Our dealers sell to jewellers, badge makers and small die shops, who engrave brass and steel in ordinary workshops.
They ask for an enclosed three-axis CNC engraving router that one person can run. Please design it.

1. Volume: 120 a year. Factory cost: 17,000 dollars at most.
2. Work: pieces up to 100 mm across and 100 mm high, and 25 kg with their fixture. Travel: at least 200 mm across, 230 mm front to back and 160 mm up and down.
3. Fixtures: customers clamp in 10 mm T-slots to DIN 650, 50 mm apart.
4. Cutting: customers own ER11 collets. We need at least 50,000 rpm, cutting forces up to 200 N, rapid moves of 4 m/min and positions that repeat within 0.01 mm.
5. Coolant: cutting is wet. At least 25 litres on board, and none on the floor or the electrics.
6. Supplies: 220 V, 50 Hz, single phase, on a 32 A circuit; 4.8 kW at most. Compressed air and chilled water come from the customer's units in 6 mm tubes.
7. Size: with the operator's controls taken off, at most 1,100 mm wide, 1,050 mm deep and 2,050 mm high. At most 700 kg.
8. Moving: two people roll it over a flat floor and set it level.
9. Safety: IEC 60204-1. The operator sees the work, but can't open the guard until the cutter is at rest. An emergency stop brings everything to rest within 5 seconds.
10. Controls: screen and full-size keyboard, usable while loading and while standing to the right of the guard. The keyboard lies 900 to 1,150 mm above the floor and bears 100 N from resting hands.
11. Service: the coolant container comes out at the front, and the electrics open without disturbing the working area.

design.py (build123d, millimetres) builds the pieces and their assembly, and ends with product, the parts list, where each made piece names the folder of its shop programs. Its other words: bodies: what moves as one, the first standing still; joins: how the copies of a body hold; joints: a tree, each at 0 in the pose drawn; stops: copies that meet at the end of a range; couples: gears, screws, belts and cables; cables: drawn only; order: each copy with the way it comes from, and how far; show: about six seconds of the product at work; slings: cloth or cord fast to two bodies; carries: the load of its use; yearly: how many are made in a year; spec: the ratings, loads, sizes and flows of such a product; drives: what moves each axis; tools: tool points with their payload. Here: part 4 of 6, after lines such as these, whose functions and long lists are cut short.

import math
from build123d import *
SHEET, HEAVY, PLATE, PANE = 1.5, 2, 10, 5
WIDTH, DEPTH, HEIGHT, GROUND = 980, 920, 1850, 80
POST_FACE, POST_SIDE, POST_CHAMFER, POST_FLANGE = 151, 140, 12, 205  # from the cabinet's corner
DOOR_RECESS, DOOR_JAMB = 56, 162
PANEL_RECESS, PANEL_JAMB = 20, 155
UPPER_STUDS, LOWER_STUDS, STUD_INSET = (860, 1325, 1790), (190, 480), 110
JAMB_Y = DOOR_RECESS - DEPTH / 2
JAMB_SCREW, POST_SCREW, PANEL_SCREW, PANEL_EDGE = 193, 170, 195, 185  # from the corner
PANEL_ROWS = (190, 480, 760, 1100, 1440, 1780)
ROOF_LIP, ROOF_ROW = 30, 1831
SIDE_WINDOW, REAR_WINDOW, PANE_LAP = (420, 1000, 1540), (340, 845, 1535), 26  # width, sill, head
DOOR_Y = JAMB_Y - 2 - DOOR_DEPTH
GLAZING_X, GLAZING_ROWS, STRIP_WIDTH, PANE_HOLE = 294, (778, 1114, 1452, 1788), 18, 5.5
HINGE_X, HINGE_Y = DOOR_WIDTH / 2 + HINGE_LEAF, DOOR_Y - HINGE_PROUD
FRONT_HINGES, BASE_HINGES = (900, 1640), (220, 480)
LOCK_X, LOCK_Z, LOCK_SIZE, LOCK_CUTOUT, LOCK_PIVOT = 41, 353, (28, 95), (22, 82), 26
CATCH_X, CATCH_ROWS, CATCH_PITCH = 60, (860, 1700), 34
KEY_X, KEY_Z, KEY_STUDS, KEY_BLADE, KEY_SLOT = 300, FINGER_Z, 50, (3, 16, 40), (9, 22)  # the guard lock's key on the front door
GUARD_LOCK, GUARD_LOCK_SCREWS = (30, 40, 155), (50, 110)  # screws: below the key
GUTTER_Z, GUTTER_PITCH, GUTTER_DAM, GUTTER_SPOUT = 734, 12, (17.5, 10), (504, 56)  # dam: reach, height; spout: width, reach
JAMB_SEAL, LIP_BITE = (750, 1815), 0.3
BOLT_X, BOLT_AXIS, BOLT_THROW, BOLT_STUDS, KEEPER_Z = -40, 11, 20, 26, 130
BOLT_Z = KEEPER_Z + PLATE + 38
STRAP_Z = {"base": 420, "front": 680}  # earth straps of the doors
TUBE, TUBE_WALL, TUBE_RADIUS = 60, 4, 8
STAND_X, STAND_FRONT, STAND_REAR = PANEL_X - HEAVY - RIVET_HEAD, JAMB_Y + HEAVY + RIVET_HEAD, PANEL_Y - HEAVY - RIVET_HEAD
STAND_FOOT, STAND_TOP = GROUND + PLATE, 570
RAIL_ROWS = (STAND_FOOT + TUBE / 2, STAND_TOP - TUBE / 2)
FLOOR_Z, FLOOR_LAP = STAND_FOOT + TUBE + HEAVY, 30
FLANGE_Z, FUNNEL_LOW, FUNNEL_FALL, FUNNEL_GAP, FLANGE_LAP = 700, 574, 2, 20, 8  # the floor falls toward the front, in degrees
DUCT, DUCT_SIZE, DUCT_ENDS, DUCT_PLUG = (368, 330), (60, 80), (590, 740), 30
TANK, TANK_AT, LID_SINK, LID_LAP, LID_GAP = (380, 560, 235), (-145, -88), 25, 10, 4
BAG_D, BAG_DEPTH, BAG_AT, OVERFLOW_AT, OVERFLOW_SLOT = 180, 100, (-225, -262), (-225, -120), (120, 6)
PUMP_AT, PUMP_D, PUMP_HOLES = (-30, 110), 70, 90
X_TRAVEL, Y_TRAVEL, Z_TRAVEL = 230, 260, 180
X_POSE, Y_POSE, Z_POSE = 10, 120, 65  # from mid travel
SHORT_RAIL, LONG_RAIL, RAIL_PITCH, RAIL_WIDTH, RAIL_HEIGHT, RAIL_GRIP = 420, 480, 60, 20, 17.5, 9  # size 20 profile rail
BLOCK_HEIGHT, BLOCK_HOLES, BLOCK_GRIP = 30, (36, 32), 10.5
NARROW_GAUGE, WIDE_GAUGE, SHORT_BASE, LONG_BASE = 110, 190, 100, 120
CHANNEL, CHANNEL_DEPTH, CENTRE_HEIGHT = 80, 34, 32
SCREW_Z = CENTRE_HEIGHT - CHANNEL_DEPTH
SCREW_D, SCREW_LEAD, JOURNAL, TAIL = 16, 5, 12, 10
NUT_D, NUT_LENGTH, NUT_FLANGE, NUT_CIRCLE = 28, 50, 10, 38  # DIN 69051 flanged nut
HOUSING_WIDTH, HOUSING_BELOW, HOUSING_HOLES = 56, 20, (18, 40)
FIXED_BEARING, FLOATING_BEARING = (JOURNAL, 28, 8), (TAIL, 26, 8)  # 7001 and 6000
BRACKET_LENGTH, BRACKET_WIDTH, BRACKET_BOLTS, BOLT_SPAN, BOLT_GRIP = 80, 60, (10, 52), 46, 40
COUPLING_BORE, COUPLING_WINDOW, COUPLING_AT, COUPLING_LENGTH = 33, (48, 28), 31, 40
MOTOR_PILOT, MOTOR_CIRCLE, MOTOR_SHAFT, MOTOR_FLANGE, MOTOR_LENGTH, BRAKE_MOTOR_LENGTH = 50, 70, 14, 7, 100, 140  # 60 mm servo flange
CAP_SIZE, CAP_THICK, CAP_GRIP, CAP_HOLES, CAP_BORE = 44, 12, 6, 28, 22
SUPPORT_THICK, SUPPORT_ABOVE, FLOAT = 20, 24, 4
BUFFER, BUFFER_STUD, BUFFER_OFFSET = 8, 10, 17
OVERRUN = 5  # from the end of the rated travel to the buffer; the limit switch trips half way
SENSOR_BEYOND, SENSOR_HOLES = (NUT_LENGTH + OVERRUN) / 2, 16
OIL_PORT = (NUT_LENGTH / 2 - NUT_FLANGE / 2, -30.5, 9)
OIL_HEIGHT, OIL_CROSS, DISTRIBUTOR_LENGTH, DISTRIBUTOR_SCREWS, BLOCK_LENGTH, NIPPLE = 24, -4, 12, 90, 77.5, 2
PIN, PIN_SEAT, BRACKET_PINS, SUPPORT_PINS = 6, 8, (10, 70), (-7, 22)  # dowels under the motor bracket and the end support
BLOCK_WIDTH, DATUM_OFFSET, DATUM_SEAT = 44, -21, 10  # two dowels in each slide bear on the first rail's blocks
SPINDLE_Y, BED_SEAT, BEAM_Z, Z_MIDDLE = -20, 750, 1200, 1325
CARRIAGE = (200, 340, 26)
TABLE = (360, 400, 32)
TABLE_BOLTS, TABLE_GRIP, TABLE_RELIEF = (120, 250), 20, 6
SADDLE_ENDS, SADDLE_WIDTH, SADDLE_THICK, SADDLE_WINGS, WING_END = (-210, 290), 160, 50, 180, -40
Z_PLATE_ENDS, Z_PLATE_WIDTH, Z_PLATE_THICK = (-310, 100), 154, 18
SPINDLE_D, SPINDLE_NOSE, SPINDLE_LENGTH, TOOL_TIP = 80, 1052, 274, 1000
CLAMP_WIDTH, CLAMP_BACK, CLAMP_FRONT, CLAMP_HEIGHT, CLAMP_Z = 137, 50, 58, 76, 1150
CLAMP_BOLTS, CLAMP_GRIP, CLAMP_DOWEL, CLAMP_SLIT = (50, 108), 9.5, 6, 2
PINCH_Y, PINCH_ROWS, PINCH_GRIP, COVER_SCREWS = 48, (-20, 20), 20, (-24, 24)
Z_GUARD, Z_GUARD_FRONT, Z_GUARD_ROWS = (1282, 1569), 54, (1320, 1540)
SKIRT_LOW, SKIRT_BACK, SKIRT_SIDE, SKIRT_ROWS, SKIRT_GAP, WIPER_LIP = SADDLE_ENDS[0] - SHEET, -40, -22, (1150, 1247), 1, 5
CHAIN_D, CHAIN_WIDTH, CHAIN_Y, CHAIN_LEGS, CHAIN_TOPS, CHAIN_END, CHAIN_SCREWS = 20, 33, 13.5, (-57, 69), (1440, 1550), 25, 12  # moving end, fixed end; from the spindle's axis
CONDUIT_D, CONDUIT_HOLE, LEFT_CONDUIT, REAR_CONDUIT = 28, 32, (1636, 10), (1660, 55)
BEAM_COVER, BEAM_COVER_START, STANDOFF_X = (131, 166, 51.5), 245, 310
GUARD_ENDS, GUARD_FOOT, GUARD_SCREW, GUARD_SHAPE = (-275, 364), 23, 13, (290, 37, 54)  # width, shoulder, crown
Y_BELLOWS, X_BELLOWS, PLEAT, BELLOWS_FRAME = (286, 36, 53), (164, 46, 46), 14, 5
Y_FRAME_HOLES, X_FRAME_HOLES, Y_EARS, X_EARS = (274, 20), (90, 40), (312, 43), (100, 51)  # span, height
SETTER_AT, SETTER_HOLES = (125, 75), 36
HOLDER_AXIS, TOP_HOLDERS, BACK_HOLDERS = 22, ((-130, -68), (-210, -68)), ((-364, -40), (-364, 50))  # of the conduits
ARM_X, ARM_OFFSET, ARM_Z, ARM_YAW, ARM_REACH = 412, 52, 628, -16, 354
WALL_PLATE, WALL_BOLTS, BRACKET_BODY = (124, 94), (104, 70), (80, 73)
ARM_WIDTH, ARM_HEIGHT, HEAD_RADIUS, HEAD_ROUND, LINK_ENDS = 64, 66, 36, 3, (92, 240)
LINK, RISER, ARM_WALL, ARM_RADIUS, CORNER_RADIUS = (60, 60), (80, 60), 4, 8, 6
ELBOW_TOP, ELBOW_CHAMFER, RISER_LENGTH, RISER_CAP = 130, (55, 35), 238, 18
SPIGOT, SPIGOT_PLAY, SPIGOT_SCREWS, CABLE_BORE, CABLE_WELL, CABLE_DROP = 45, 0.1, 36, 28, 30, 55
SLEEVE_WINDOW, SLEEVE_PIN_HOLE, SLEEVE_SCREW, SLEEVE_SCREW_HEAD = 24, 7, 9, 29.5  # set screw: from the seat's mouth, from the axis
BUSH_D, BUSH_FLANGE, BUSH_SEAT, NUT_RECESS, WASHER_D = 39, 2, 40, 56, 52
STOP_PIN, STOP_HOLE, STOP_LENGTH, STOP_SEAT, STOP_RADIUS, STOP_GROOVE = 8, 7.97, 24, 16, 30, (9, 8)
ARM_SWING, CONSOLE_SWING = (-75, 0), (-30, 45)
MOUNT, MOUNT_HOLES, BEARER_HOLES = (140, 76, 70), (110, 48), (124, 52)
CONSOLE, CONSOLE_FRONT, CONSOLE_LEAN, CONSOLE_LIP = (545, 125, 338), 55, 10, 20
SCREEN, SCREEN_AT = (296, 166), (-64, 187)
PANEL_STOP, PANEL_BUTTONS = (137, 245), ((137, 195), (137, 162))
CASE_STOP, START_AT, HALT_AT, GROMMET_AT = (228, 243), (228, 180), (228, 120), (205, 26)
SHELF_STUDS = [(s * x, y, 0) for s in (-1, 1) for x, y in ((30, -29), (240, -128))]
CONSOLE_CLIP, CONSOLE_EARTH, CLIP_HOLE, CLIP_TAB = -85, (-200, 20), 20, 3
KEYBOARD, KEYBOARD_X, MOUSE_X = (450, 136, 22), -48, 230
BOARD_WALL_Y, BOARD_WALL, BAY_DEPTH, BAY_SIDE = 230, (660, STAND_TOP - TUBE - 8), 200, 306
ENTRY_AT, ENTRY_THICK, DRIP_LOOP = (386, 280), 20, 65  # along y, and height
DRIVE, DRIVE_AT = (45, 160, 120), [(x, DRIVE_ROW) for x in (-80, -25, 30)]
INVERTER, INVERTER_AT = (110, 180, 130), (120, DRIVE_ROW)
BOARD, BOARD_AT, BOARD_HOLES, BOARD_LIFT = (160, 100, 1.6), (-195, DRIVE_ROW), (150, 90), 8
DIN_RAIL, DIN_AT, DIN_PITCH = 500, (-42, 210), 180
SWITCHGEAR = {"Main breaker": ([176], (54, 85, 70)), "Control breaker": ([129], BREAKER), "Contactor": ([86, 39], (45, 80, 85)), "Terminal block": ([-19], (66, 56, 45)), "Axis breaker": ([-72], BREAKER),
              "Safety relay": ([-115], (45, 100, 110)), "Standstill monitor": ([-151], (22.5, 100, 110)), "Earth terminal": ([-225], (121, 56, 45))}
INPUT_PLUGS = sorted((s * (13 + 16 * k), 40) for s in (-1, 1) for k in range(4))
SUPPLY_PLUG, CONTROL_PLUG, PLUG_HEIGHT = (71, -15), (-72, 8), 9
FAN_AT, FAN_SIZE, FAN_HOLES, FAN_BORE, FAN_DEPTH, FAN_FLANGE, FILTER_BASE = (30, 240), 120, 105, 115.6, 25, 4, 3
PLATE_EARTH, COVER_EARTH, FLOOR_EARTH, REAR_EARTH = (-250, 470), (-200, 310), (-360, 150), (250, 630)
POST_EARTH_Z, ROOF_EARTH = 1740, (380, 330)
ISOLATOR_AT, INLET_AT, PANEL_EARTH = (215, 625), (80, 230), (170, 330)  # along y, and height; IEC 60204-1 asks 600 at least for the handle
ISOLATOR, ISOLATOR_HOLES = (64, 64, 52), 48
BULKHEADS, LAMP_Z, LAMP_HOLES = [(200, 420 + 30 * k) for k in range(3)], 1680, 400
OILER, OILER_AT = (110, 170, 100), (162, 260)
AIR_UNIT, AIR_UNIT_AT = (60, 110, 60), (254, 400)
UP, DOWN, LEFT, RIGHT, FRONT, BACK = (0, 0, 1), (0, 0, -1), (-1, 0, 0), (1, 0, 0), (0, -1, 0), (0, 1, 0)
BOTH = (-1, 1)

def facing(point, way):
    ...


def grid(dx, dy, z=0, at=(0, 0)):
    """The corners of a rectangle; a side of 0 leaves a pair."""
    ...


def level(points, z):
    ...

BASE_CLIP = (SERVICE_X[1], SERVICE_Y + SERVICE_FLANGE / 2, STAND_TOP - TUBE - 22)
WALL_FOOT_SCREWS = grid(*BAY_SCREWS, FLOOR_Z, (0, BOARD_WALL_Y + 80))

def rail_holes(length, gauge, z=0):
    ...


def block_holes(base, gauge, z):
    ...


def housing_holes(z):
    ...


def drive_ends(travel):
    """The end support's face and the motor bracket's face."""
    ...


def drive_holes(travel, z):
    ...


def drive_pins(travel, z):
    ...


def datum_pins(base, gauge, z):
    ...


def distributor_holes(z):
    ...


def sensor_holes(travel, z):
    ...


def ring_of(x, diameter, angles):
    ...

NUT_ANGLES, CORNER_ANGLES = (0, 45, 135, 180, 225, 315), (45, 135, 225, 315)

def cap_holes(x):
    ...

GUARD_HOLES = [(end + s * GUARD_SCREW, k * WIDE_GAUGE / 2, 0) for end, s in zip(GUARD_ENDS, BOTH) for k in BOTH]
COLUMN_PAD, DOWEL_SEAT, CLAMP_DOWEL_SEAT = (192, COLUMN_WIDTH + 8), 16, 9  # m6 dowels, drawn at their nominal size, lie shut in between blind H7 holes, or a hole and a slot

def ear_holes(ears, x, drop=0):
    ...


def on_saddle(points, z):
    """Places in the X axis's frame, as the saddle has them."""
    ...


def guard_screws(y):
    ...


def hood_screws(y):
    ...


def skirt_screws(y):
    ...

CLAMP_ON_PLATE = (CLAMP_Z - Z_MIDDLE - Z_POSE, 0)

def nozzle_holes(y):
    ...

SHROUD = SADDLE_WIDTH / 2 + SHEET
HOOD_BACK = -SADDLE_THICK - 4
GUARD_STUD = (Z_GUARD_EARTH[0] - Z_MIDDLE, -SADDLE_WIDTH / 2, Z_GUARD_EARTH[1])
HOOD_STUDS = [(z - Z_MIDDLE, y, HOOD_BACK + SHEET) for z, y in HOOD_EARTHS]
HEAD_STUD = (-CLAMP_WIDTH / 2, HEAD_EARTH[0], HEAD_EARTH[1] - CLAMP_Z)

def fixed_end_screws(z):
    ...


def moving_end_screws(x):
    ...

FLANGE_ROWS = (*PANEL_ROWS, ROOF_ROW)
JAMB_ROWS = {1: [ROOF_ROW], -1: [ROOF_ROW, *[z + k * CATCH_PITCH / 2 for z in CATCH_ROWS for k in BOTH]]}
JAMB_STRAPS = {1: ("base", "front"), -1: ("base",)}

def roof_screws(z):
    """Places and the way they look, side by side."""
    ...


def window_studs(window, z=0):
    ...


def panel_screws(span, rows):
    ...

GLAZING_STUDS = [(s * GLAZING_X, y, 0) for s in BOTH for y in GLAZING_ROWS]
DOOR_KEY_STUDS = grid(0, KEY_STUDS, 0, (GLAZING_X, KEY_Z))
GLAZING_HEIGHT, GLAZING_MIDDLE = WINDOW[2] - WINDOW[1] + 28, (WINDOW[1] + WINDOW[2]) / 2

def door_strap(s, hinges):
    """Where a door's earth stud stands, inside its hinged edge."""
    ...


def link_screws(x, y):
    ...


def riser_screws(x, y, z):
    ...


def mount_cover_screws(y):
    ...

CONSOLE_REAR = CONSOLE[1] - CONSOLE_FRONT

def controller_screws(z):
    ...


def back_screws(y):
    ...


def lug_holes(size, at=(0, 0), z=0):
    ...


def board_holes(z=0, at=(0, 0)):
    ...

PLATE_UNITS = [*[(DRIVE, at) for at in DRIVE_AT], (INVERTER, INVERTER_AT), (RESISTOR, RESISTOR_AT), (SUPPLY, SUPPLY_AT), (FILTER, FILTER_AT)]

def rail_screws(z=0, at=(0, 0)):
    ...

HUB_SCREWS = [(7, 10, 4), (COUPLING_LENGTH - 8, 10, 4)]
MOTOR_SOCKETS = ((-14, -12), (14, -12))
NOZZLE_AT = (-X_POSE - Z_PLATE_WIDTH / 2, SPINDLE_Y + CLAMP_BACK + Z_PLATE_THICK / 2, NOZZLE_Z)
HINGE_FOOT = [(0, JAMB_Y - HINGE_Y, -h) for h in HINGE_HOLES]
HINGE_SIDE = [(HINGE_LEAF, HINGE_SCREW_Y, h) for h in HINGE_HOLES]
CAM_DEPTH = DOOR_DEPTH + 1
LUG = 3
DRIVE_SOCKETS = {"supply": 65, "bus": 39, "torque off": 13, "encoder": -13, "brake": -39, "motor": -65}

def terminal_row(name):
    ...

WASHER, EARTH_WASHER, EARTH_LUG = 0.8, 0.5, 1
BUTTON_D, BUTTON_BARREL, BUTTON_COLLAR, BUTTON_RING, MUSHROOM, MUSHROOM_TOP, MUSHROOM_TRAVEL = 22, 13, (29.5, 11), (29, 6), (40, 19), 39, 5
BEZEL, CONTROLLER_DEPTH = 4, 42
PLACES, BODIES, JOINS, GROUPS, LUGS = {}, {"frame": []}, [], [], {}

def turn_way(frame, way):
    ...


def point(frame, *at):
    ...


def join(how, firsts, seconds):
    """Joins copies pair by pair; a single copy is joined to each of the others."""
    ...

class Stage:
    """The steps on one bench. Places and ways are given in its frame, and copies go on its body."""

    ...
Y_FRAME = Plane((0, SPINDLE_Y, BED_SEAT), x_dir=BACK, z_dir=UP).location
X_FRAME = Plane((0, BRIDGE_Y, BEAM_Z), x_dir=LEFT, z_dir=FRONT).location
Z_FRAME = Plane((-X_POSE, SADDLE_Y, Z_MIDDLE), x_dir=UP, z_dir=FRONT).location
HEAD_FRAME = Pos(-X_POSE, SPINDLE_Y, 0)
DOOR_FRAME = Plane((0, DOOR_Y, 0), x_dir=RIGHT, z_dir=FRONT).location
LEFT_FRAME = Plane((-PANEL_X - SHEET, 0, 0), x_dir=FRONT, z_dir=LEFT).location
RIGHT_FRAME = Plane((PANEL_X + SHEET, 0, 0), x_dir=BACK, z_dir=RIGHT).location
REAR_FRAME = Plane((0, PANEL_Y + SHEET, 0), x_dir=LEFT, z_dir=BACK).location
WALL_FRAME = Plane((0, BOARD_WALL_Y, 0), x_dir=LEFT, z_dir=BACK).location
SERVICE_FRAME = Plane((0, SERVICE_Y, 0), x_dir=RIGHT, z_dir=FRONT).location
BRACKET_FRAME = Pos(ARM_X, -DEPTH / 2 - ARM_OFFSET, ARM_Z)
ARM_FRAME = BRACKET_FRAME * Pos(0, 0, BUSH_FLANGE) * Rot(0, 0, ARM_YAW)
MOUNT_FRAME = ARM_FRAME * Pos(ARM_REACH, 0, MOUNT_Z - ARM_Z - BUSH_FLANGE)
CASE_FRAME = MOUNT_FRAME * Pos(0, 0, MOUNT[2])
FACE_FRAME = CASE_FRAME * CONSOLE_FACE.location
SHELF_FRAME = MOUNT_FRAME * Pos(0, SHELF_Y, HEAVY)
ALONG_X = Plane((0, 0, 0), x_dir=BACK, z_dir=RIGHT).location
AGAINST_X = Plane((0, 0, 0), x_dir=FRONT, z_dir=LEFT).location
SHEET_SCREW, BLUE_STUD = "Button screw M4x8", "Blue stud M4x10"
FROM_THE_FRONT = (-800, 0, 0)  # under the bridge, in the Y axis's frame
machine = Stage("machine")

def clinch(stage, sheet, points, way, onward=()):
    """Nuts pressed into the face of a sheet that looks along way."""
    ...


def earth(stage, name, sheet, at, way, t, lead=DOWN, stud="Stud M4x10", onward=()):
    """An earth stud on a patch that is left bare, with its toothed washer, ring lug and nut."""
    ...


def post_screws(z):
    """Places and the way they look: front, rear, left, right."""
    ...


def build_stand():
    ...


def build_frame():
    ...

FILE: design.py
def build_axis(stage, axis, frame, base, slide, travel, pose, rail, gauge, block_base, motor):
    """Rails, blocks, limit switches and the screw drive of one axis."""
    length, spins = {"Long": LONG_RAIL, "Short": SHORT_RAIL}[rail], f"{axis} screw"
    tail, head = drive_ends(travel)
    stage.frame, stage.body = frame, base
    stage.put(f"{rail} guide rail", [Pos(p) for p in grid(0, gauge)])
    stage.screw("Cap screw M5x20", rail_holes(length, gauge, RAIL_GRIP), UP)
    for k in BOTH:
        stage.put(f"{rail} rail block", [Pos(p) * Rot(0, 0, 90 + 90 * k) for p in grid(0, gauge, 0, (pose + k * block_base / 2, 0))], RIGHT, 480, slide)
    stage.put("Limit switch", [Pos(p) for p in grid(travel + 2 * SENSOR_BEYOND, 0, -CHANNEL_DEPTH)], UP, 80)
    stage.screw("Cap screw M3x12", sensor_holes(travel, 6 - CHANNEL_DEPTH), UP)
    join("press", stage.put("Dowel 6x16", [Pos(p) for p in drive_pins(travel, -CHANNEL_DEPTH - PIN_SEAT)], UP, 80), [{"X": "Bridge-1", "Y": "Bed-1", "Z": "Saddle-1"}[axis]])

    drive = Stage(f"{axis} drive", frame * Pos(0, 0, SCREW_Z), base)
    screw, nut = drive.step([drive.copy(f"{axis} ball screw", Location(), spins), drive.copy(f"{axis} ball nut", Pos(pose, 0, 0), slide)], UP, 0)
    housing = drive.put("Nut housing", [Pos(pose, 0, 0)], LEFT, 400, slide)
    flange_screws = drive.screw("Cap screw M5x20", ring_of(pose + NUT_LENGTH / 2, NUT_CIRCLE, NUT_ANGLES), RIGHT, slide)
    lid = Stage(f"{axis} bearing cap", drive.frame, base)
    lid.put("Bearing cap", [Pos(head, 0, 0) * AGAINST_X])
    buffers = lid.screw("Buffer", [(head - CAP_THICK, 0, BUFFER_OFFSET)], LEFT)
    drive.take(lid, RIGHT, 80)
    for k in range(2):
        drive.unit([("Fixed bearing inner", spins), ("Fixed bearing outer", base)], Pos(head + k * FIXED_BEARING[2], 0, 0) * ALONG_X, RIGHT)
    drive.put("Motor bracket", [Pos(head, 0, 0)], RIGHT)
    drive.screw("Cap screw M4x12", cap_holes(head - CAP_GRIP), LEFT)
    drive.steps[-1]["aside"] = {name: turn_way(drive.frame, (-40, 0, 0)) for name in (nut, *housing, *flange_screws)}
    drive.put("Bearing nut", [Pos(head + 2 * FIXED_BEARING[2], 0, 0) * ALONG_X], RIGHT, 80, spins)
    coupling = drive.put("Coupling", [Pos(head + COUPLING_AT, 0, 0)], RIGHT, 60, spins)
    case, rotor = drive.unit([(f"{motor} motor", base), (f"{motor} rotor", spins)], Pos(head + BRACKET_LENGTH, 0, 0), RIGHT)
    drive.screw("Cap screw M3x12", [(head + COUPLING_AT + x, y, z) for x, y, z in HUB_SCREWS], UP, spins)
    join("clamp", coupling, [screw, rotor])
    drive.screw("Cap screw M5x16", ring_of(head + BRACKET_LENGTH + MOTOR_FLANGE, MOTOR_CIRCLE, CORNER_ANGLES), RIGHT)
    seat = tail - FLOAT - FLOATING_BEARING[2]
    inner, _ = drive.unit([("Floating bearing inner", spins), ("Floating bearing outer", base)], Pos(seat, 0, 0) * ALONG_X, LEFT)
    join("press", [inner], [screw])  # the journal is sold ground to k5, and drawn at its nominal size
    join("snap", drive.put("Circlip", [Pos(seat, 0, 0) * AGAINST_X], LEFT, 20, spins), [screw])
    end = Stage(f"{axis} end support", drive.frame, base)
    end.put("End support", [Pos(tail, 0, 0)])
    buffers += end.screw("Buffer", [(tail, 0, BUFFER_OFFSET)], RIGHT)
    drive.take(end, LEFT, 60)
    stage.take(drive, UP, 80)
    stage.screw("Cap screw M5x50", drive_holes(travel, BOLT_GRIP - CHANNEL_DEPTH), UP)

    span, way, line = [s * travel / 2 - pose for s in BOTH], turn_way(frame, RIGHT), point(frame, 0, 0, SCREW_Z)
    JOINTS.append({"name": axis, "type": "slide", "on": base, "moves": slide, "at": point(frame, pose, 0, BLOCK_HEIGHT), "axis": way, "range": span})
    JOINTS.append({"name": spins, "type": "hinge", "on": base, "moves": spins, "at": line, "axis": way})
    STOPS.extend([{"joint": axis, "at": span[0] - OVERRUN, "between": [housing[0], buffers[1]]}, {"joint": axis, "at": span[1] + OVERRUN, "between": [nut, buffers[0]]}])
    COUPLES.append({"follows": spins, "drive": axis, "ratio": -360 / SCREW_LEAD, "between": [screw, nut], "unit": True})
    DRIVES.append({"joint": axis, "by": [case, rotor], "rated": THRUST, "peak": 3 * THRUST, "speed": RAPID, "brake": motor == "Brake"})


def fit_out(bench, slide, base, gauge):
    """The datum pins and oil distributors under a slide, whose underside is the bench's z = 0."""
    join("press", bench.put("Dowel 6x16", [facing(p, DOWN) for p in datum_pins(base, gauge, DATUM_SEAT)], DOWN), slide)
    bench.put(f"{'Long' if gauge == WIDE_GAUGE else 'Short'} oil distributor", [Pos(0, 0, -BLOCK_HEIGHT) * Rot(0, 0, turn) for turn in (0, 180)], DOWN)
    bench.screw("Cap screw M5x16", distributor_holes(BLOCK_GRIP), UP)


def build_carriage(stage):
    build_axis(stage, "Y", Y_FRAME, "frame", "table", Y_TRAVEL, Y_POSE, "Long", WIDE_GAUGE, LONG_BASE, "Servo")
    stage.frame, stage.body = Y_FRAME * Pos(Y_POSE, 0, BLOCK_HEIGHT), "table"
    slide = Stage("Y slide", stage.frame, "table")
    carriage = slide.put("Carriage")
    fit_out(slide, carriage, LONG_BASE, WIDE_GAUGE)
    stage.take(slide, UP, 60)
    stage.screw("Cap screw M5x16", block_holes(LONG_BASE, WIDE_GAUGE, BLOCK_GRIP), UP)
    stage.screw("Cap screw M5x20", housing_holes(BLOCK_GRIP), UP)
    join("press", stage.put("Dowel 10x30", [Pos(p) for p in grid(0, TABLE_BOLTS[1], CARRIAGE[2] - DOWEL_SEAT)]), carriage)
    stage.frame, stage.body = Y_FRAME, "frame"
    for s, end, piece in zip(BOTH, GUARD_ENDS, ("Front bellows", "Rear bellows")):
        start, spin = Y_POSE + s * CARRIAGE[0] / 2, Rot(0, 0, 90 - 90 * s)
        SLINGS.append([*stage.put(piece, [Pos(start, 0, 0) * spin]), "frame", "table"])
        stage.screw("Button screw M4x12", ear_holes(Y_EARS, start + s * BELLOWS_FRAME), (s, 0, 0), "table")
        stage.put("Bed guard", [Pos(end, 0, 0) * spin])
        stage.screw("Button screw M4x6", ear_holes(Y_FRAME_HOLES, end + s * HEAVY), (s, 0, 0))
    stage.screw("Button screw M5x10", level(GUARD_HOLES, HEAVY), UP)


def build_table(stage):
    stage.frame, stage.body = Y_FRAME * Pos(Y_POSE, 0, BLOCK_HEIGHT + CARRIAGE[2]), "table"
    stage.put("Table")
    stage.then(FROM_THE_FRONT)
    stage.screw("Cap screw M8x35", grid(*TABLE_BOLTS, TABLE_GRIP), UP)
    stage.then((0, 0, 20), FROM_THE_FRONT)
    stage.put("Tool setter", [Pos(*SETTER_AT, TABLE[2])])
    stage.screw("Cap screw M4x12", grid(SETTER_HOLES, 0, TABLE[2] + 5, SETTER_AT), UP)
    stage.then((0, 0, 50), FROM_THE_FRONT)


def build_saddle():
    build_axis(machine, "X", X_FRAME, "frame", "saddle", X_TRAVEL, X_POSE, "Short", NARROW_GAUGE, SHORT_BASE, "Servo")
    machine.screw("Cover standoff", grid(2 * STANDOFF_X, NARROW_GAUGE), UP)
    machine.frame, machine.body = Z_FRAME, "saddle"
    slide = Stage("X slide", X_FRAME * Pos(X_POSE, 0, BLOCK_HEIGHT), "saddle")
    fit_out(slide, slide.put("Saddle", [slide.frame.inverse() * Z_FRAME]), SHORT_BASE, NARROW_GAUGE)
    machine.take(slide, UP, 60)
    machine.screw("Cap screw M5x16", on_saddle(block_holes(SHORT_BASE, NARROW_GAUGE, 0), BLOCK_GRIP - SADDLE_THICK), UP)
    machine.screw("Cap screw M5x20", on_saddle(housing_holes(0), BLOCK_GRIP - SADDLE_THICK), UP)
    for s, side in zip(BOTH, ("Right", "Left")):
        start = s * X_POSE + SADDLE_WINGS / 2
        machine.frame, machine.body = X_FRAME * Rot(0, 0, 90 - 90 * s), "frame"
        cover = Stage(f"{side.lower()} beam cover", machine.frame)
        cover.put("Beam cover", [Pos(BEAM_COVER_START, 0, BEAM_COVER[2])])
        SLINGS.append([*cover.put(f"{side} bellows", [Pos(start, 0, 0)], LEFT), "frame", "saddle"])
        cover.screw("Button screw M4x6", ear_holes(X_FRAME_HOLES, BEAM_COVER_START + SHEET), RIGHT)
        machine.take(cover, UP, 100)
        machine.screw("Button screw M5x10", grid(0, NARROW_GAUGE, BEAM_COVER[2], (STANDOFF_X, 0)), UP)
        machine.screw("Button screw M4x12", ear_holes(X_EARS, start + BELLOWS_FRAME), RIGHT, "saddle")


def build_head():
    build_axis(machine, "Z", Z_FRAME, "saddle", "head", Z_TRAVEL, Z_POSE, "Short", NARROW_GAUGE, LONG_BASE, "Brake")
    slide = Stage("Z slide", Z_FRAME * Pos(Z_POSE, 0, BLOCK_HEIGHT), "head")
    plate = slide.put("Z plate")
    fit_out(slide, plate, LONG_BASE, NARROW_GAUGE)
    join("press", slide.put("Dowel 6x16", [Pos(p) for p in grid(0, CLAMP_BOLTS[1], Z_PLATE_THICK - CLAMP_DOWEL_SEAT, CLAMP_ON_PLATE)]), plate)
    clamp = slide.put("Spindle clamp", [slide.frame.inverse() * HEAD_FRAME * Pos(0, 0, CLAMP_Z)])
    slide.screw("Cap screw M8x25", grid(*CLAMP_BOLTS, Z_PLATE_THICK - CLAMP_GRIP, CLAMP_ON_PLATE), DOWN)
    machine.frame, machine.body = slide.frame, "head"
    machine.take(slide, UP, 60)
    machine.screw("Cap screw M5x16", block_holes(LONG_BASE, NARROW_GAUGE, BLOCK_GRIP), UP)
    machine.screw("Cap screw M5x20", housing_holes(BLOCK_GRIP), UP)
    machine.put("Coolant nozzle", [slide.frame.inverse() * Pos(NOZZLE_AT)])
    machine.screw("Cap screw M4x25", nozzle_holes(Z_PLATE_WIDTH / 2 + 18), BACK)
    machine.frame, machine.body = Z_FRAME, "saddle"
    skirt = Stage("Z skirt", Z_FRAME, "saddle")
    sheet = skirt.put("Z skirt")
    join("clamp", skirt.put("Z wiper", [Pos(SKIRT_LOW - SHEET / 2, 0, BLOCK_HEIGHT - WIPER_LIP)]), sheet)
    machine.take(skirt, LEFT, 180)
    guard = Stage("Z guard", Z_FRAME, "saddle")
    earth(guard, "Z guard", guard.put("Z guard"), GUARD_STUD, BACK, SHEET, RIGHT, "Black stud M4x10")
    guard.put("Fixed chain end", [Z_FRAME.inverse() * HEAD_FRAME * Pos(CHAIN_LEGS[1], CHAIN_Y, CHAIN_TOPS[1])])
    guard.screw(SHEET_SCREW, fixed_end_screws(Z_GUARD_FRONT - SHEET), DOWN)
    machine.take(guard, UP, 120)
    hood = Stage("hood", Z_FRAME, "saddle")
    shell = hood.put("Motor hood") + hood.put("Hood lid", way=DOWN, travel=170) + hood.put("Hood side", way=FRONT)
    join("weld", shell, shell[1:] + shell[:1])
    for name, at, lead in zip(("hood", "hood strap"), HOOD_STUDS, (BACK, LEFT)):
        earth(hood, name, shell[1:2], at, UP, SHEET, lead, BLUE_STUD)
    for at, way in (((LEFT_CONDUIT[0] - Z_MIDDLE, SHROUD, LEFT_CONDUIT[1]), BACK), ((REAR_CONDUIT[0] - Z_MIDDLE, REAR_CONDUIT[1], HOOD_BACK), DOWN)):
        hood.screw("Conduit gland", [at], way)
        hood.screw("Conduit nut", [Vector(at) - Vector(way) * SHEET], tuple(-Vector(way)))
    machine.take(hood, RIGHT, 150)
    for s in BOTH:
        machine.screw(SHEET_SCREW, guard_screws(s * SHROUD) + hood_screws(s * SHROUD) + skirt_screws(s * (SADDLE_WINGS / 2 + SHEET)), (0, s, 0))
    machine.frame, machine.body = HEAD_FRAME, "head"
    case, shaft, gripper = machine.unit([("Spindle", "head"), ("Spindle shaft", "spindle"), ("Drawbar gripper", "spindle")], Pos(0, 0, SPINDLE_NOSE), UP, 145)
    machine.then((0, -400, 0))
    join("clamp", clamp, [case])
    machine.put("Cap screw M8x35", [facing((PINCH_GRIP, -PINCH_Y, CLAMP_Z + z), RIGHT) for z in PINCH_ROWS], RIGHT, 90)
    holder = machine.put("Tool holder", [Pos(0, 0, SPINDLE_NOSE)], DOWN, 60, "spindle")
    join("snap", holder, [gripper])  # the drawbar's springs pull it into the taper, and air lets it go
    collet = machine.put("Collet", [Pos(0, 0, SPINDLE_NOSE)], DOWN, 30, "spindle")
    machine.put("Collet nut", [Pos(0, 0, SPINDLE_NOSE)], DOWN, 30, "spindle")
    join("clamp", collet, machine.put("Cutter", [Pos(0, 0, TOOL_TIP)], DOWN, 30, "spindle"))
    cover = Stage("head cover", HEAD_FRAME * Pos(0, 0, CLAMP_Z), "head")
    earth(cover, "head cover", cover.put("Head cover"), HEAD_STUD, RIGHT, SHEET, UP)
    cover.put("Moving chain end", [Pos(CHAIN_LEGS[0], CHAIN_Y, CHAIN_TOPS[0] - CLAMP_Z)])
    cover.screw(SHEET_SCREW, moving_end_screws(-CLAMP_WIDTH / 2 - SHEET), LEFT)
    machine.take(cover, FRONT, 120)
    for s in BOTH:
        machine.screw(SHEET_SCREW, [(s * (CLAMP_WIDTH / 2 + SHEET), 0, CLAMP_Z + z) for z in COVER_SCREWS], (s, 0, 0))
    JOINTS.append({"name": "spindle", "type": "hinge", "on": "head", "moves": "spindle", "at": point(HEAD_FRAME, 0, 0, SPINDLE_NOSE), "axis": DOWN})
    DRIVES.append({"joint": "spindle", "by": [case, shaft], "rated": 0.38, "peak": 0.57, "speed": 60000 * 6})


LID_Z = FLOOR_Z + TANK[2] + HEAVY - LID_SINK


def build_base():
    wall = Stage("electrical bay", WALL_FRAME)
    plate = wall.put("Electrical plate")
    wall.frame = Location()
    ends = [wall.put("Bay end", [Pos(s * (BAY_SIDE + HEAVY / 2), 0, 0) * ALONG_X], (s, 0, 0))[0] for s in BOTH]
    join("weld", ends, plate)
    for s, side, end in zip(BOTH, ("Left", "Right"), ends):  # drawn as squeezed, and fitted with the cables
        join("press", wall.put(f"{side} entry block", [Pos(s * (BAY_SIDE + HEAVY / 2) + ENTRY_THICK / 2, *ENTRY_AT) * ALONG_X], (s, 0, 0)), [end])
    join("clamp", wall.put("Bay gasket", way=BACK), plate)
    wall.frame = WALL_FRAME
    join("press", wall.put("Board standoff", [Pos(p) for p in board_holes(-HEAVY, BOARD_AT)], DOWN), plate)
    clinch(wall, plate, level([p for size, at in PLATE_UNITS for p in lug_holes(size, at)] + rail_screws(0, DIN_AT), -HEAVY), DOWN)
    earth(wall, "electrical plate", plate, (*PLATE_EARTH, 0), UP, HEAVY, RIGHT)
    wall.put("Interface board", [Pos(*BOARD_AT, BOARD_LIFT)])
    wall.screw("Button screw M3x6", board_holes(BOARD_LIFT + BOARD[2], BOARD_AT), UP)
    rail = wall.put("Mounting rail", [Pos(*DIN_AT, 0)])
    wall.screw("Button screw M4x6", rail_screws(1, DIN_AT), UP)
    for piece, (size, at) in zip(["Servo drive"] * 3 + ["Spindle inverter", "Braking resistor", "Power supply", "Mains filter"], PLATE_UNITS):
        wall.put(piece, [Pos(*at, 0)], UP, 150)
        wall.screw(SHEET_SCREW, lug_holes(size, at, LUG), UP)
    for piece, (xs, _) in SWITCHGEAR.items():
        join("snap", wall.put(piece, [Pos(x, DIN_AT[1], 0) for x in xs], UP, 20), rail)
    machine.frame, machine.body = SERVICE_FRAME, "frame"
    for piece, size, at in (("Oiler", OILER, OILER_AT), ("Air unit", AIR_UNIT, AIR_UNIT_AT)):
        machine.put(piece, [Pos(*at, 0)], UP, 150)
        machine.screw(SHEET_SCREW, lug_holes(size, at, LUG), UP)
    machine.frame = Location()
    machine.put("Cable clamp", [Plane(BASE_CLIP, x_dir=FRONT, z_dir=RIGHT).location], RIGHT, 20)
    machine.screw(SHEET_SCREW, [Vector(BASE_CLIP) + Vector(CLIP_TAB, 0, -CLIP_HOLE)], RIGHT)
    machine.take(wall, BACK, 340)
    machine.screw(SHEET_SCREW, level(WALL_FOOT_SCREWS, FLOOR_Z + HEAVY), UP)

    tank = Stage("tank", Pos(*TANK_AT, FLOOR_Z))
    trough = tank.put("Tank")
    for s in BOTH:
        join("weld", tank.put("Tank end", [Pos(s * (TANK[0] - SHEET) / 2, 0, TANK[2] / 2) * ALONG_X], (s, 0, 0)), trough)
    cover = Stage("tank lid", Pos(0, 0, LID_Z))
    lid = cover.put("Tank lid", [Pos(*TANK_AT)])
    cover.put("Coolant pump", [Pos(*PUMP_AT)], UP, 220)
    cover.screw("Button screw M4x12", grid(PUMP_HOLES, 0, 5, PUMP_AT), UP)
    cover.screw("Nut M4", grid(PUMP_HOLES, 0, -HEAVY, PUMP_AT), DOWN)
    tank.take(cover, UP, 240)
    join("rests", lid, trough)
    join("rests", tank.put("Filter bag", [tank.frame.inverse() * Pos(*BAG_AT, LID_Z)], UP, 200), lid)
    machine.take(tank, RIGHT, 55)  # it slides clear of the left jamb, and out by the doors
    machine.then((0, -650, 0))
    join("rests", trough, ["Floor-1"])


def build_posts():
    for s, side in zip(BOTH, ("left", "right")):
        post = Stage(f"{side} post", Pos(s * WIDTH / 2, -DEPTH / 2, 0))
        sheet = post.put(f"{side.title()} post")
        clinch(post, sheet, [(-s * (PANEL_RECESS + HEAVY), PANEL_SCREW, z) for z in FLANGE_ROWS], (-s, 0, 0))
        clinch(post, sheet, [(-s * PANEL_SCREW, DOOR_RECESS + HEAVY, z) for z in JAMB_ROWS[-s]], BACK)
        for door in JAMB_STRAPS[-s]:
            earth(post, f"{side} {door} jamb", sheet, (-s * PANEL_SCREW, DOOR_RECESS + HEAVY, STRAP_Z[door]), BACK, HEAVY, stud=BLUE_STUD)
        for part, rows in (("Lower", LOWER_STUDS), ("Upper", UPPER_STUDS)):
            skin = Stage(f"{part.lower()} {side} cover", post.frame)
            cover = skin.put(f"{part} {side} cover")
            join("press", skin.put("Stud M4x10", [facing((-s * STUD_INSET, 0, z), BACK) for z in rows], FRONT, 20), cover)
            post.take(skin, FRONT, 150)
            post.screw("Nut M4", [(-s * STUD_INSET, SHEET + HEAVY, z) for z in rows], BACK)
        machine.take(post, (0.6 * s, -1, 0), 9)
        machine.then((0, 0, 700))
        post = Stage(f"rear {side} post", Pos(s * WIDTH / 2, DEPTH / 2, 0) * Rot(0, 0, 225 - 45 * s))
        sheet = post.put("Rear post")
        clinch(post, sheet, [(PANEL_RECESS + HEAVY, PANEL_SCREW, z) for z in FLANGE_ROWS], RIGHT)
        clinch(post, sheet, [(PANEL_SCREW, PANEL_RECESS + HEAVY, z) for z in FLANGE_ROWS], BACK)
        earth(post, f"rear {side} post", sheet, (PANEL_RECESS + HEAVY, PANEL_SCREW, POST_EARTH_Z), RIGHT, HEAVY, FRONT)
        machine.take(post, (s, 1, 0), 6)
        machine.then((0, 0, 700))
    for z in RAIL_ROWS:
        for points, way in post_screws(z):
            machine.screw("Button screw M6x20", points, way)
    for s, post in zip(BOTH, ("Left post-1", "Right post-1")):
        join("clamp", machine.put("Jamb seal", [Pos(s * (WIDTH / 2 - POST_FLANGE), JAMB_Y, sum(JAMB_SEAL) / 2) * Rot(0, 90 - 90 * s, 0)], (-s, 0, 0), 20), [post])
    machine.put("Door switch", [Pos(KEY_X, JAMB_Y + HEAVY, KEY_Z)], BACK)
    machine.screw("Button screw M4x10", [(KEY_X, JAMB_Y, KEY_Z - drop) for drop in GUARD_LOCK_SCREWS], FRONT)
    for z in CATCH_ROWS:
        machine.put("Door catch", [Plane((WIDTH / 2 - PANEL_SCREW, JAMB_Y, z), x_dir=UP, z_dir=FRONT).location], FRONT)
        machine.screw(SHEET_SCREW, [(WIDTH / 2 - PANEL_SCREW, JAMB_Y - 3, z + k * CATCH_PITCH / 2) for k in BOTH], FRONT)
    machine.put("Base catch", [Pos(s * CATCH_X, STAND_FRONT, RAIL_ROWS[1]) * Rot(90, 0, 0) for s in BOTH], FRONT)
    machine.screw(SHEET_SCREW, [(s * CATCH_X + k * CATCH_PITCH / 2, STAND_FRONT - 3, RAIL_ROWS[1]) for s in BOTH for k in BOTH], FRONT)


def glaze(stage, sheet, pane, studs, strips=()):
    join("press", stage.put("Stud M4x15", [facing(p, DOWN) for p in studs], UP, 20), sheet)
    join("glue", stage.put(pane, [Pos(0, 0, -SHEET)], DOWN, 30), sheet)  # sealed all round with a bead of neutral silicone, which isn't drawn
    if strips:
        stage.put("Glazing strip", strips, DOWN, 30)
    else:
        stage.screw("Washer M4", level(studs, -SHEET - PANE), DOWN)
    stage.screw("Nut M4", level(studs, -SHEET - PANE - (SHEET if strips else WASHER)), DOWN)

def build_door(piece, s, hinges):
    """s is 1 for hinges on the left, -1 on the right."""
    name = piece.lower()
    door = Stage(name, DOOR_FRAME, name)
    leaf = door.put(piece)
    if hinges == FRONT_HINGES:
        join("weld", door.put("Door gutter", [DOOR_FRAME.inverse() * Pos(0, DOOR_Y + SHEET, GUTTER_Z)], DOWN), leaf)
    earth(door, name, leaf, door_strap(s, hinges), (s, 0, 0), SHEET, FRONT, "Stud M4x10" if hinges == FRONT_HINGES else BLUE_STUD)
    if piece == "Left door":
        studs = grid(BOLT_STUDS, 0, 0, (BOLT_X, BOLT_Z))
        join("press", door.put(BLUE_STUD, [facing(p, DOWN) for p in studs], UP, 20), leaf)
        door.unit([("Bolt case", name), ("Door bolt", "bolt")], Pos(BOLT_X, BOLT_Z, -SHEET) * Rot(0, 180, 0), DOWN)
        door.screw("Nut M4", level(studs, -SHEET - 2), DOWN)
    if hinges == FRONT_HINGES:
        join("press", door.put("Stud M4x18", [facing(p, DOWN) for p in DOOR_KEY_STUDS], UP, 20), leaf)
        glaze(door, leaf, "Door pane", GLAZING_STUDS, [Pos(k * GLAZING_X, GLAZING_MIDDLE, -SHEET - PANE) for k in BOTH])
        door.put("Door key", [Pos(GLAZING_X, KEY_Z, -2 * SHEET - PANE)], DOWN)
        door.screw("Nut M4", level(DOOR_KEY_STUDS, -2 * SHEET - PANE - HEAVY), DOWN)
    if s < 0:
        pivot = (LOCK_X, LOCK_Z + LOCK_PIVOT)
        door.unit([("Lock body", name), ("Lock handle", "latch")], Pos(*pivot, 0))
        door.screw("Lock nut", [(*pivot, -SHEET)], DOWN)
        door.put("Lock cam", [Pos(*pivot, -CAM_DEPTH)], DOWN, 20, "latch")
        door.screw("Button screw M5x10", [(*pivot, -CAM_DEPTH - 3)], DOWN, "latch")
    door.frame, screws = Location(), []
    for z in hinges:
        place = Pos(-s * HINGE_X, HINGE_Y, z) * Rot(0, 90 - 90 * s, 0)
        door.unit([("Hinge post half", "frame"), ("Hinge door half", name)], place, (-s, 0, 0), 20)
        door.screw("Button screw M4x6", [point(place, x + SHEET, y, h) for x, y, h in HINGE_SIDE], (s, 0, 0))
        screws += [point(place, x, y + HEAVY, h) for x, y, h in HINGE_FOOT]
    if piece == "Left door":  # its bolt drops into the keeper
        machine.take(door, UP, 15)
        machine.then((0, -80, 0))
    else:
        machine.take(door, FRONT, 80)
    machine.screw(SHEET_SCREW, screws, BACK)
    machine.then((-s * 55, 0, 0), (0, 150, 0), (-s * 300, 0, 0))
    JOINTS.append({"name": name, "type": "hinge", "on": "frame", "moves": name, "at": [-s * HINGE_X, HINGE_Y, hinges[0]], "axis": [0, 0, -s], **DOORS[name]})


def build_rear_cover():
    """The fan blows filtered air in under the drives; it leaves by the slots above them."""
    cover = Stage("rear cover", REAR_FRAME)
    earth(cover, "rear cover", cover.put("Rear cover"), (*COVER_EARTH, -SHEET), DOWN, SHEET, FRONT)
    cover.unit([("Fan frame", "frame"), ("Fan leads", "frame"), ("Fan rotor", "fan")], Pos(*FAN_AT, -SHEET - FAN_DEPTH), DOWN)
    JOINTS.append({"name": "fan", "type": "hinge", "on": "frame", "moves": "fan", "at": point(REAR_FRAME, *FAN_AT, -SHEET - FAN_DEPTH), "axis": BACK})
    for piece, face, way, screw, head, flange in (("Inlet grille", 0, UP, "Button screw M4x16", FILTER_BASE, -SHEET - FAN_FLANGE), ("Fan guard", -SHEET - FAN_DEPTH, DOWN, "Button screw M4x10", -1, FAN_FLANGE)):
        cover.put(piece, [Pos(*FAN_AT, face)], way)
        for s in BOTH:
            cover.put("Nut M4", [facing(p, -Vector(way)) for p in grid(0, FAN_HOLES, face + flange, (FAN_AT[0] + s * FAN_HOLES / 2, FAN_AT[1]))], (s, 0, 0), 30)
        cover.screw(screw, grid(FAN_HOLES, FAN_HOLES, face + head, FAN_AT), way)
    return cover


def build_panels():
    for piece, frame, span, window in (("Left panel", LEFT_FRAME, DEPTH, SIDE_WINDOW), ("Right panel", RIGHT_FRAME, DEPTH, SIDE_WINDOW), ("Rear panel", REAR_FRAME, WIDTH, REAR_WINDOW)):
        panel = Stage(piece.lower(), frame)
        sheet = panel.put(piece)
        glaze(panel, sheet, "Side pane" if span == DEPTH else "Rear pane", window_studs(window))
        if piece == "Left panel":
            for front, back, (y, z) in (("Isolator knob", "Isolator", ISOLATOR_AT), ("Mains gland", "Mains gland nut", INLET_AT)):
                panel.put(front, [Pos(-y, z, 0)])
                panel.put(back, [Pos(-y, z, -SHEET) * Rot(180, 0, 0)], DOWN)
            earth(panel, "left panel", sheet, (-PANEL_EARTH[0], PANEL_EARTH[1], -SHEET), DOWN, SHEET, FRONT)
            panel.screw("Button screw M4x12", grid(ISOLATOR_HOLES, ISOLATOR_HOLES, 4, (-ISOLATOR_AT[0], ISOLATOR_AT[1])), UP)
        if piece == "Rear panel":
            earth(panel, "rear panel", sheet, (*REAR_EARTH, -SHEET), DOWN, SHEET, RIGHT)
        if piece == "Right panel":
            earth(panel, "right panel", sheet, (*PANEL_EARTH, -SHEET), DOWN, SHEET, FRONT)
            panel.put("Lamp", [Pos(0, LAMP_Z, -SHEET)], DOWN)
            panel.screw("Button screw M4x12", grid(LAMP_HOLES, 0, 0, (0, LAMP_Z)), UP)
            panel.screw("Bulkhead fitting", level(BULKHEADS, 0), UP)
            panel.screw("Bulkhead nut", level(BULKHEADS, -SHEET), DOWN)
        machine.frame = frame
        machine.take(panel, UP, 100)
        if piece == "Rear panel":
            machine.take(build_rear_cover(), UP, 100)
        machine.screw("Button screw M4x6", panel_screws(span, PANEL_ROWS), UP)
    machine.frame = Location()
    bead = machine.copy("Sealant bead", Pos(0, 0, FLANGE_Z + SHEET))
    machine.steps.append({"put": [bead], "in_place": "poured"})
    join("glue", [bead], ["Funnel flange-1"])
    roof = Stage("roof", Pos(0, 0, HEIGHT))
    earth(roof, "roof", roof.put("Roof"), (*ROOF_EARTH, -SHEET), DOWN, SHEET, RIGHT)
    machine.take(roof, UP, 60)
    for points, way in roof_screws(ROOF_ROW):
        machine.screw("Button screw M4x6", points, way)


def build_pivot(stage, face, way, body):
    """The friction washer and ring nut on a sleeve."""
    return stage.put("Friction washer", [facing(face, way)], way, 60, body) + stage.put("Pivot nut", [facing(Vector(face) + Vector(way) * HEAVY, way)], way, 60, body)


def build_arm():
    machine.frame = BRACKET_FRAME
    bracket = machine.put("Wall bracket", way=FRONT)
    machine.screw("Cap screw M8x25", [(x, ARM_OFFSET - PLATE, z - WALL_PLATE[1] / 2) for x, z, _ in grid(*WALL_BOLTS)], FRONT)
    join("press", machine.put("Pivot bush"), bracket)
    arm = Stage("arm", ARM_FRAME, "arm")
    top = ELBOW_TOP + RISER_LENGTH
    head = arm.put("Swivel head")
    arm.put("Arm link", way=RIGHT)
    arm.put("Elbow", [Pos(ARM_REACH, 0, 0)], RIGHT)
    arm.put("Riser", [Pos(ARM_REACH, 0, ELBOW_TOP)])
    cap = arm.put("Riser cap", [Pos(ARM_REACH, 0, top)])
    screws = link_screws(LINK_ENDS[0] + SPIGOT / 2, LINK[0] / 2) + link_screws(LINK_ENDS[1] - SPIGOT / 2, LINK[0] / 2)
    arm.screw("Button screw M6x12", screws + [p for z in (ELBOW_TOP + SPIGOT / 2, top - SPIGOT / 2) for p in riser_screws(ARM_REACH, RISER[1] / 2, z)], BACK)
    pins = []
    for x, z, way, holder in ((0, 0, DOWN, head), (ARM_REACH, top + RISER_CAP, UP, cap)):
        pins += arm.put("Stop pin", [facing((x + STOP_RADIUS, 0, z - (STOP_SEAT - 1) * way[2]), way)], way)
        join("press", [pins[-1], *arm.put("Pivot sleeve", [Plane((x, 0, z), x_dir=(-way[2], 0, 0), z_dir=way).location], way, 70)], holder)
        arm.screw("Set screw M6x16", [(x, SLEEVE_SCREW_HEAD, z - SLEEVE_SCREW * way[2])], BACK)
    machine.take(arm, UP, 60)
    lower = build_pivot(machine, (0, 0, -BUSH_SEAT), DOWN, "arm")
    join("press", machine.screw("Bracket plug", [(0, 0, -BRACKET_BODY[1])], DOWN), bracket)
    block_ = Stage("console mount", MOUNT_FRAME, "console")
    mount = block_.put("Console mount")
    join("press", block_.put("Pivot bush", [facing((0, 0, 0), DOWN)], DOWN), mount)
    machine.frame, machine.body = MOUNT_FRAME, "console"
    machine.take(block_, UP, 60)
    upper = build_pivot(machine, (0, 0, BUSH_SEAT), UP, "arm")
    machine.put("Mount cover", [Plane((0, -MOUNT[1] / 2, 0), x_dir=RIGHT, z_dir=FRONT).location], FRONT)
    machine.screw("Cap screw M5x10", mount_cover_screws(-MOUNT[1] / 2 - SHEET), FRONT)
    for name, on, frame, swing, pin, eye, washer in (("arm", "frame", ARM_FRAME, ARM_SWING, pins[0], bracket, lower), ("console", "arm", MOUNT_FRAME, CONSOLE_SWING, pins[1], mount, upper)):
        JOINTS.append({"name": name, "type": "hinge", "on": on, "moves": name, "at": point(frame, 0, 0, 0), "axis": UP, "range": swing, "holds_by": [washer[0], *eye]})
        STOPS.extend({"joint": name, "at": end, "between": [pin, *eye]} for end in swing)


KEYBOARD_AT, MOUSE_AT, HANDWHEEL_AT = (KEYBOARD_X, -86, 0), (MOUSE_X, -106, 0), (MOUSE_X + 4, -22, 0)


def build_console():
    desk = Stage("shelf", SHELF_FRAME, "console")
    shelf = desk.put("Keyboard shelf")
    join("press", desk.put("Stud M4x18", [facing(p, DOWN) for p in SHELF_STUDS], UP, 20), shelf)
    desk.put("Shelf bearer", [SHELF_FRAME.inverse() * MOUNT_FRAME], DOWN)
    desk.screw("Nut M4", level(SHELF_STUDS, -HEAVY - PLATE), DOWN)
    machine.frame = MOUNT_FRAME
    machine.take(desk, FRONT, 100)
    machine.screw("Button screw M6x20", grid(*BEARER_HOLES, -PLATE), DOWN)
    box = Stage("console case", CASE_FRAME, "console")
    case = box.put("Console case")
    from_the_side, from_behind = [(CONSOLE[0], 0, 0)], [(0, 0, 40), (0, 150, 0)]
    clinch(box, case, back_screws(CONSOLE_REAR - HEAVY), FRONT, from_the_side)
    box.frame = FACE_FRAME
    clinch(box, case, controller_screws(-HEAVY), DOWN, from_the_side)
    box.frame = CASE_FRAME
    join("press", box.put("Stud M4x10", [Pos(CONSOLE_CLIP, CLIP_HOLE, 0)], DOWN, 12), case)
    for s in BOTH:
        join("weld", box.put("Console side", [Pos(s * (CONSOLE[0] - HEAVY) / 2, 0, 0) * ALONG_X], (s, 0, 0)), case)
    earth(box, "console", case, (*CONSOLE_EARTH, HEAVY), UP, HEAVY, RIGHT, onward=from_behind)
    for piece, y, z in (("Cable clamp", 0, HEAVY), ("Nut M4", CLIP_HOLE, HEAVY + CLIP_TAB)):
        box.put(piece, [Pos(CONSOLE_CLIP, y, z)], UP, 12)
        box.then(*from_behind)
    machine.frame = CASE_FRAME
    machine.take(box, UP, 30)
    machine.screw("Button screw M6x12", grid(*MOUNT_HOLES, HEAVY), UP)
    machine.then(*from_behind)
    machine.frame = FACE_FRAME
    panel, screen = machine.step([machine.copy("Controller", Location()), machine.copy("Screen", Pos(*SCREEN_AT, BEZEL - 2))], UP, 60)
    join("glue", [screen], [panel])  # as the controller is sold
    machine.screw(SHEET_SCREW, controller_screws(BEZEL), UP)
    for name, at, face, back in (("panel stop", PANEL_STOP, BEZEL, 0), ("case stop", CASE_STOP, 0, -HEAVY)):
        machine.unit([("Stop button", "console"), ("Stop button head", name)], Pos(*at, face), UP, 30)
        machine.put("Stop button nut", [Pos(*at, back + HEAVY)], DOWN, 120)
        machine.put("Stop button contacts", [Pos(*at, face)], DOWN, 120)
        JOINTS.append({"name": name, "type": "slide", "on": "console", "moves": name, "at": point(FACE_FRAME, *at, face), "axis": turn_way(FACE_FRAME, DOWN), "range": [0, MUSHROOM_TRAVEL]})
    for piece, at in (("Start button", START_AT), ("Halt button", HALT_AT)):
        machine.put(piece, [Pos(*at, 0)], UP, 30)
        machine.put(f"{piece} contacts", [Pos(*at, -HEAVY) * Rot(180, 0, 0)], DOWN, 120)
    machine.put("Small button", [Pos(*at, BEZEL) for at in PANEL_BUTTONS], UP, 40)
    machine.put("Small button nut", [facing((*at, 0), DOWN) for at in PANEL_BUTTONS], DOWN, 120)
    join("snap", machine.put("Grommet", [Pos(*GROMMET_AT, 0)], UP, 20), case)
    machine.frame = CASE_FRAME
    machine.put("Console back", [Plane((0, CONSOLE_REAR + SHEET, 0), x_dir=LEFT, z_dir=BACK).location], BACK, 20)
    machine.screw("Button screw M4x6", back_screws(CONSOLE_REAR + SHEET), BACK)
    machine.frame = SHELF_FRAME
    join("rests", machine.put("Handwheel", [Pos(HANDWHEEL_AT)], FRONT, 180), shelf)
    join("rests", machine.put("Keyboard", [Pos(KEYBOARD_AT)], FRONT, 180) + machine.put("Mouse", [Pos(MOUSE_AT)], FRONT, 180), shelf)


MOTOR_TORQUE, RAPID = 1.27, 83  # N m; mm a second
THRUST = round(MOTOR_TORQUE * 2 * math.pi * 0.9 * 1000 / SCREW_LEAD)
DOORS = {  # magnets hold each door shut; open, it swings by hand
    "front door": {"range": [0, 135], "holds_by": "hand"},
    "right door": {"range": [0, 110], "holds_by": "hand", "after": {"latch": 90}},
    "left door": {"range": [0, 135], "holds_by": "hand", "after": {"latch": 90, "right door": 90, "bolt": BOLT_THROW}},
}
JOINTS, STOPS, COUPLES, DRIVES, SLINGS = [], [], [], [], []

build_stand()
build_frame()
build_saddle()
build_head()
build_base()
build_posts()
build_door("Right door", -1, BASE_HINGES)
build_door("Left door", 1, BASE_HINGES)
build_door("Front door", 1, FRONT_HINGES)
JOINTS.append({"name": "latch", "type": "hinge", "on": "right door", "moves": "latch", "at": [LOCK_X, DOOR_Y, LOCK_Z + LOCK_PIVOT], "axis": FRONT, "range": [0, 90], "holds_by": ["Lock body-1", "Lock handle-1"]})
JOINTS.append({"name": "bolt", "type": "slide", "on": "left door", "moves": "bolt", "at": [BOLT_X, DOOR_Y + SHEET + BOLT_AXIS, BOLT_Z], "axis": UP, "range": [0, BOLT_THROW], "holds_by": "hand",
               "after": {"latch": 90, "right door": 90}})
STOPS.extend({"joint": "bolt", "at": end, "between": ["Door bolt-1", "Bolt case-1"]} for end in (0, BOLT_THROW))
build_panels()
build_arm()
build_console()


# ---------------------------------------------------------------- Cables, tubes and hoses

CABLES, DUCT_WAYS, ENTRY_WAYS = [], [], {s: [] for s in BOTH}
SLOT_GRID = [(10 * i, 10 * j) for j in range(3, -4, -1) for i in range(2, -3, -1)]
GAP_X, LOW_RUN = STAND_X - 40, (408, 790)  # along the side of the base; behind the bed
BLACK_LEAD, OIL_TUBE, AIR_TUBE, EARTH_WIRE, SAFETY_LEAD = "black rubber", "white plastic", "blue plastic", "#7fb82a plastic", "#d8b21c plastic"


def laid(body, d, *corners):
    """Straight runs, joined by bends of more than three diameters."""
    corners = [Vector(*c) for c in corners]
    ways = [(b - a).normalized() for a, b in zip(corners, corners[1:])]
    run = [(corners[0], ways[0])]
    for corner, a, b in zip(corners[1:], ways, ways[1:]):
        reach = max(3.3 * d * math.tan(math.radians(a.get_angle(b)) / 2), 1)
        run += [(corner - a * reach, a), (corner + b * reach, b)] * (a.get_angle(b) > 0.1)
    return [(body, p, w) for p, w in run + [(corners[-1], ways[-1])]]


def cable(d, *runs, finish=BLACK_LEAD):
    CABLES.append({"d": d, "finish": finish, "through": [[body, [round(v, 1) for v in p], [round(v, 3) for v in Vector(w).normalized()]] for run in runs for body, p, w in run]})


def plugged(socket):
    """The last two corners of a lead to a socket on the electrical plate."""
    return [(socket[0], min(max(383 + len(CABLES) % 4 * 6, socket[1] + 34), 401), socket[2]), socket]


def drive_socket(k, name):
    at, size = (DRIVE_AT[k], DRIVE) if k < len(DRIVE_AT) else (INVERTER_AT, INVERTER)
    return point(WALL_FRAME, at[0], at[1] + DRIVE_SOCKETS[name], size[2] + 6)


def board_socket(at):
    return point(WALL_FRAME, BOARD_AT[0] + at[0], BOARD_AT[1] + at[1], BOARD_LIFT + BOARD[2] + PLUG_HEIGHT)


def terminal(name, s, across=0, copy=0):
    xs, (_, h, d) = SWITCHGEAR[name]
    return point(WALL_FRAME, xs[copy] + across, DIN_AT[1] + s * (h / 2 - 7), d - 14)


EARTH_WAYS, SAFETY_WAYS = ([terminal(name, s, x) for x in terminal_row(name) for s in BOTH] for name in ("Earth terminal", "Safety relay"))


def unit_terminal(size, at, s, across=0):
    return point(WALL_FRAME, at[0] + across, at[1] + s * (size[1] / 2 - 10), size[2] + 6)


def side_port(size, at, depth, rise):
    """On the right side of the oiler or the air unit."""
    return point(SERVICE_FRAME, at[0] + size[0] / 2, at[1] + rise, depth)


def lug_lead(name):
    return [point(LUGS[name], 0, reach, 2.8) for reach in (16, 34)]


def pierce(ways, middle, d):
    """The next free place in a foam block."""
    ways.append((tuple(a + b for a, b in zip(middle, SLOT_GRID[len(ways)])), d))
    return ways[-1][0]


def duct_way(d):
    return pierce(DUCT_WAYS, DUCT, d)


def into_the_bay(d, socket, s=1):
    """A lead hangs in a drip loop, and rises to the entry block in the bay's end."""
    y, z = pierce(ENTRY_WAYS[s], ENTRY_AT, d)
    x = s * (DUCT[0] + (z - ENTRY_AT[1]) / 2)
    return [(x, 270, z - DRIP_LOOP), (x, y, z - DRIP_LOOP), (x, y, z), (s * (BAY_SIDE - ENTRY_THICK / 2 - 4 * d), y, z), *plugged(socket)]


def below_duct(d, slot, socket):
    """Leads go into the electrical bay; tubes and hoses pass outside it."""
    _, y, z = socket
    if y < BOARD_WALL_Y:
        return [(*slot, z), (GAP_X, 250, z), (GAP_X, y, z), socket]
    return [(*slot, STAND_TOP - TUBE), *into_the_bay(d, socket)]


def along_the_base(d, y, z, socket, s=1):
    return [(s * GAP_X, y, z), *into_the_bay(d, socket, s)]


def axis_leads(k, frame, slide, travel, pose, length):
    """Motor, encoder and limit switch leads and the slide's oil tube: diameter, finish, run on the slide, first fixed corners, socket."""
    end = drive_ends(travel)[1] + BRACKET_LENGTH + length + 6
    leads = [(d, BLACK_LEAD, [], [(end, y, z + SCREW_Z)], drive_socket(k, name)) for d, (y, z), name in zip((7, 6), MOTOR_SOCKETS, ("motor", "encoder"))]
    for n, s in enumerate(BOTH):
        x, z = s * (travel / 2 + SENSOR_BEYOND), 2.6 + 4.6 * n - CHANNEL_DEPTH
        leads.append((4, BLACK_LEAD, [], [(x, 15, z), (x, CHANNEL / 2 - 5, z)], board_socket(INPUT_PLUGS[2 * k + n])))
    y, high, low, turn = OIL_PORT[1], SCREW_Z + OIL_PORT[2], 3 - CHANNEL_DEPTH, (pose - travel / 2) / 2 - 30  # a loop that rolls beside the screw
    moving = laid(slide, 4, point(frame, pose - DISTRIBUTOR_LENGTH / 2, y, high), point(frame, pose - 26, y, high))
    return leads + [(4, OIL_TUBE, moving, [(turn + 20, y, high), (turn, y, high), (turn, 5 - CHANNEL / 2, low)], side_port(OILER, OILER_AT, 20 + 20 * k, 20))]


LEFT_GLAND = point(Z_FRAME, LEFT_CONDUIT[0] - Z_MIDDLE, SHROUD + 22, LEFT_CONDUIT[1])
REAR_GLAND = point(Z_FRAME, REAR_CONDUIT[0] - Z_MIDDLE, REAR_CONDUIT[1], HOOD_BACK - 22)
HELD = [Vector(point(place, 0, 0, HOLDER_AXIS)) for place in PLACES["Conduit holder"]]
LEFT_LOOP = [("saddle", LEFT_GLAND, LEFT), ("saddle", (-305, 130, 1548), (-0.8, 0.25, -0.55)), ("frame", (-300, 218, 1395), (1, 0.15, -0.2)), ("frame", (-150, 232, 1377), (1, 0, -0.15)),
             ("frame", HELD[0] - (15, 0, 0), RIGHT), ("frame", HELD[1] + (15, 0, 0), RIGHT), ("frame", (305, 312, 1301), (0.1, 1, 0)), ("frame", (310, 402, 1200), DOWN), ("frame", (310, 402, 940), DOWN)]
RIGHT_LOOP = [("saddle", REAR_GLAND, BACK), ("saddle", (-60, 215, 1640), (0.15, 0.8, -0.6)), ("frame", (15, 345, 1540), (0.9, 0.2, -0.35)), ("frame", (200, 345, 1485), (1, 0, -0.4)),
              ("frame", HELD[2] + (0, 0, 15), DOWN), ("frame", (HELD[3].X, HELD[3].Y, 940), DOWN)]


def within(conduit, k, count):
    """A lead's place in a conduit: its offset is carried along, square to the run."""
    run, side = [], Vector(*UP).rotate(Axis((0, 0, 0), conduit[0][2]), 360 * k / count)
    for body, at, way in conduit:
        way = Vector(way).normalized()
        side = (side - way * side.dot(way)).normalized()
        run.append((body, Vector(*at) + side * 7.5, way))
    return run


def lay_oil(frame, slide, base, gauge):
    """On a slide: from the first distributor to the ball nut and to the second, and from each to its two blocks."""
    face, (elbow, y, z), side = DISTRIBUTOR_LENGTH / 2, OIL_PORT, HOUSING_WIDTH / 2 + 0.5
    runs = [[(x, y, SCREW_Z + z) for x in (face, elbow - 3.5)], [(OIL_CROSS, s * side, OIL_HEIGHT) for s in BOTH]]
    runs += [[(k * x, s * gauge / 2, OIL_HEIGHT) for x in (face, (base - BLOCK_LENGTH) / 2 - NIPPLE)] for k in BOTH for s in BOTH]
    for run in runs:
        cable(4, laid(slide, 4, *[point(frame, *p) for p in run]), finish=OIL_TUBE)
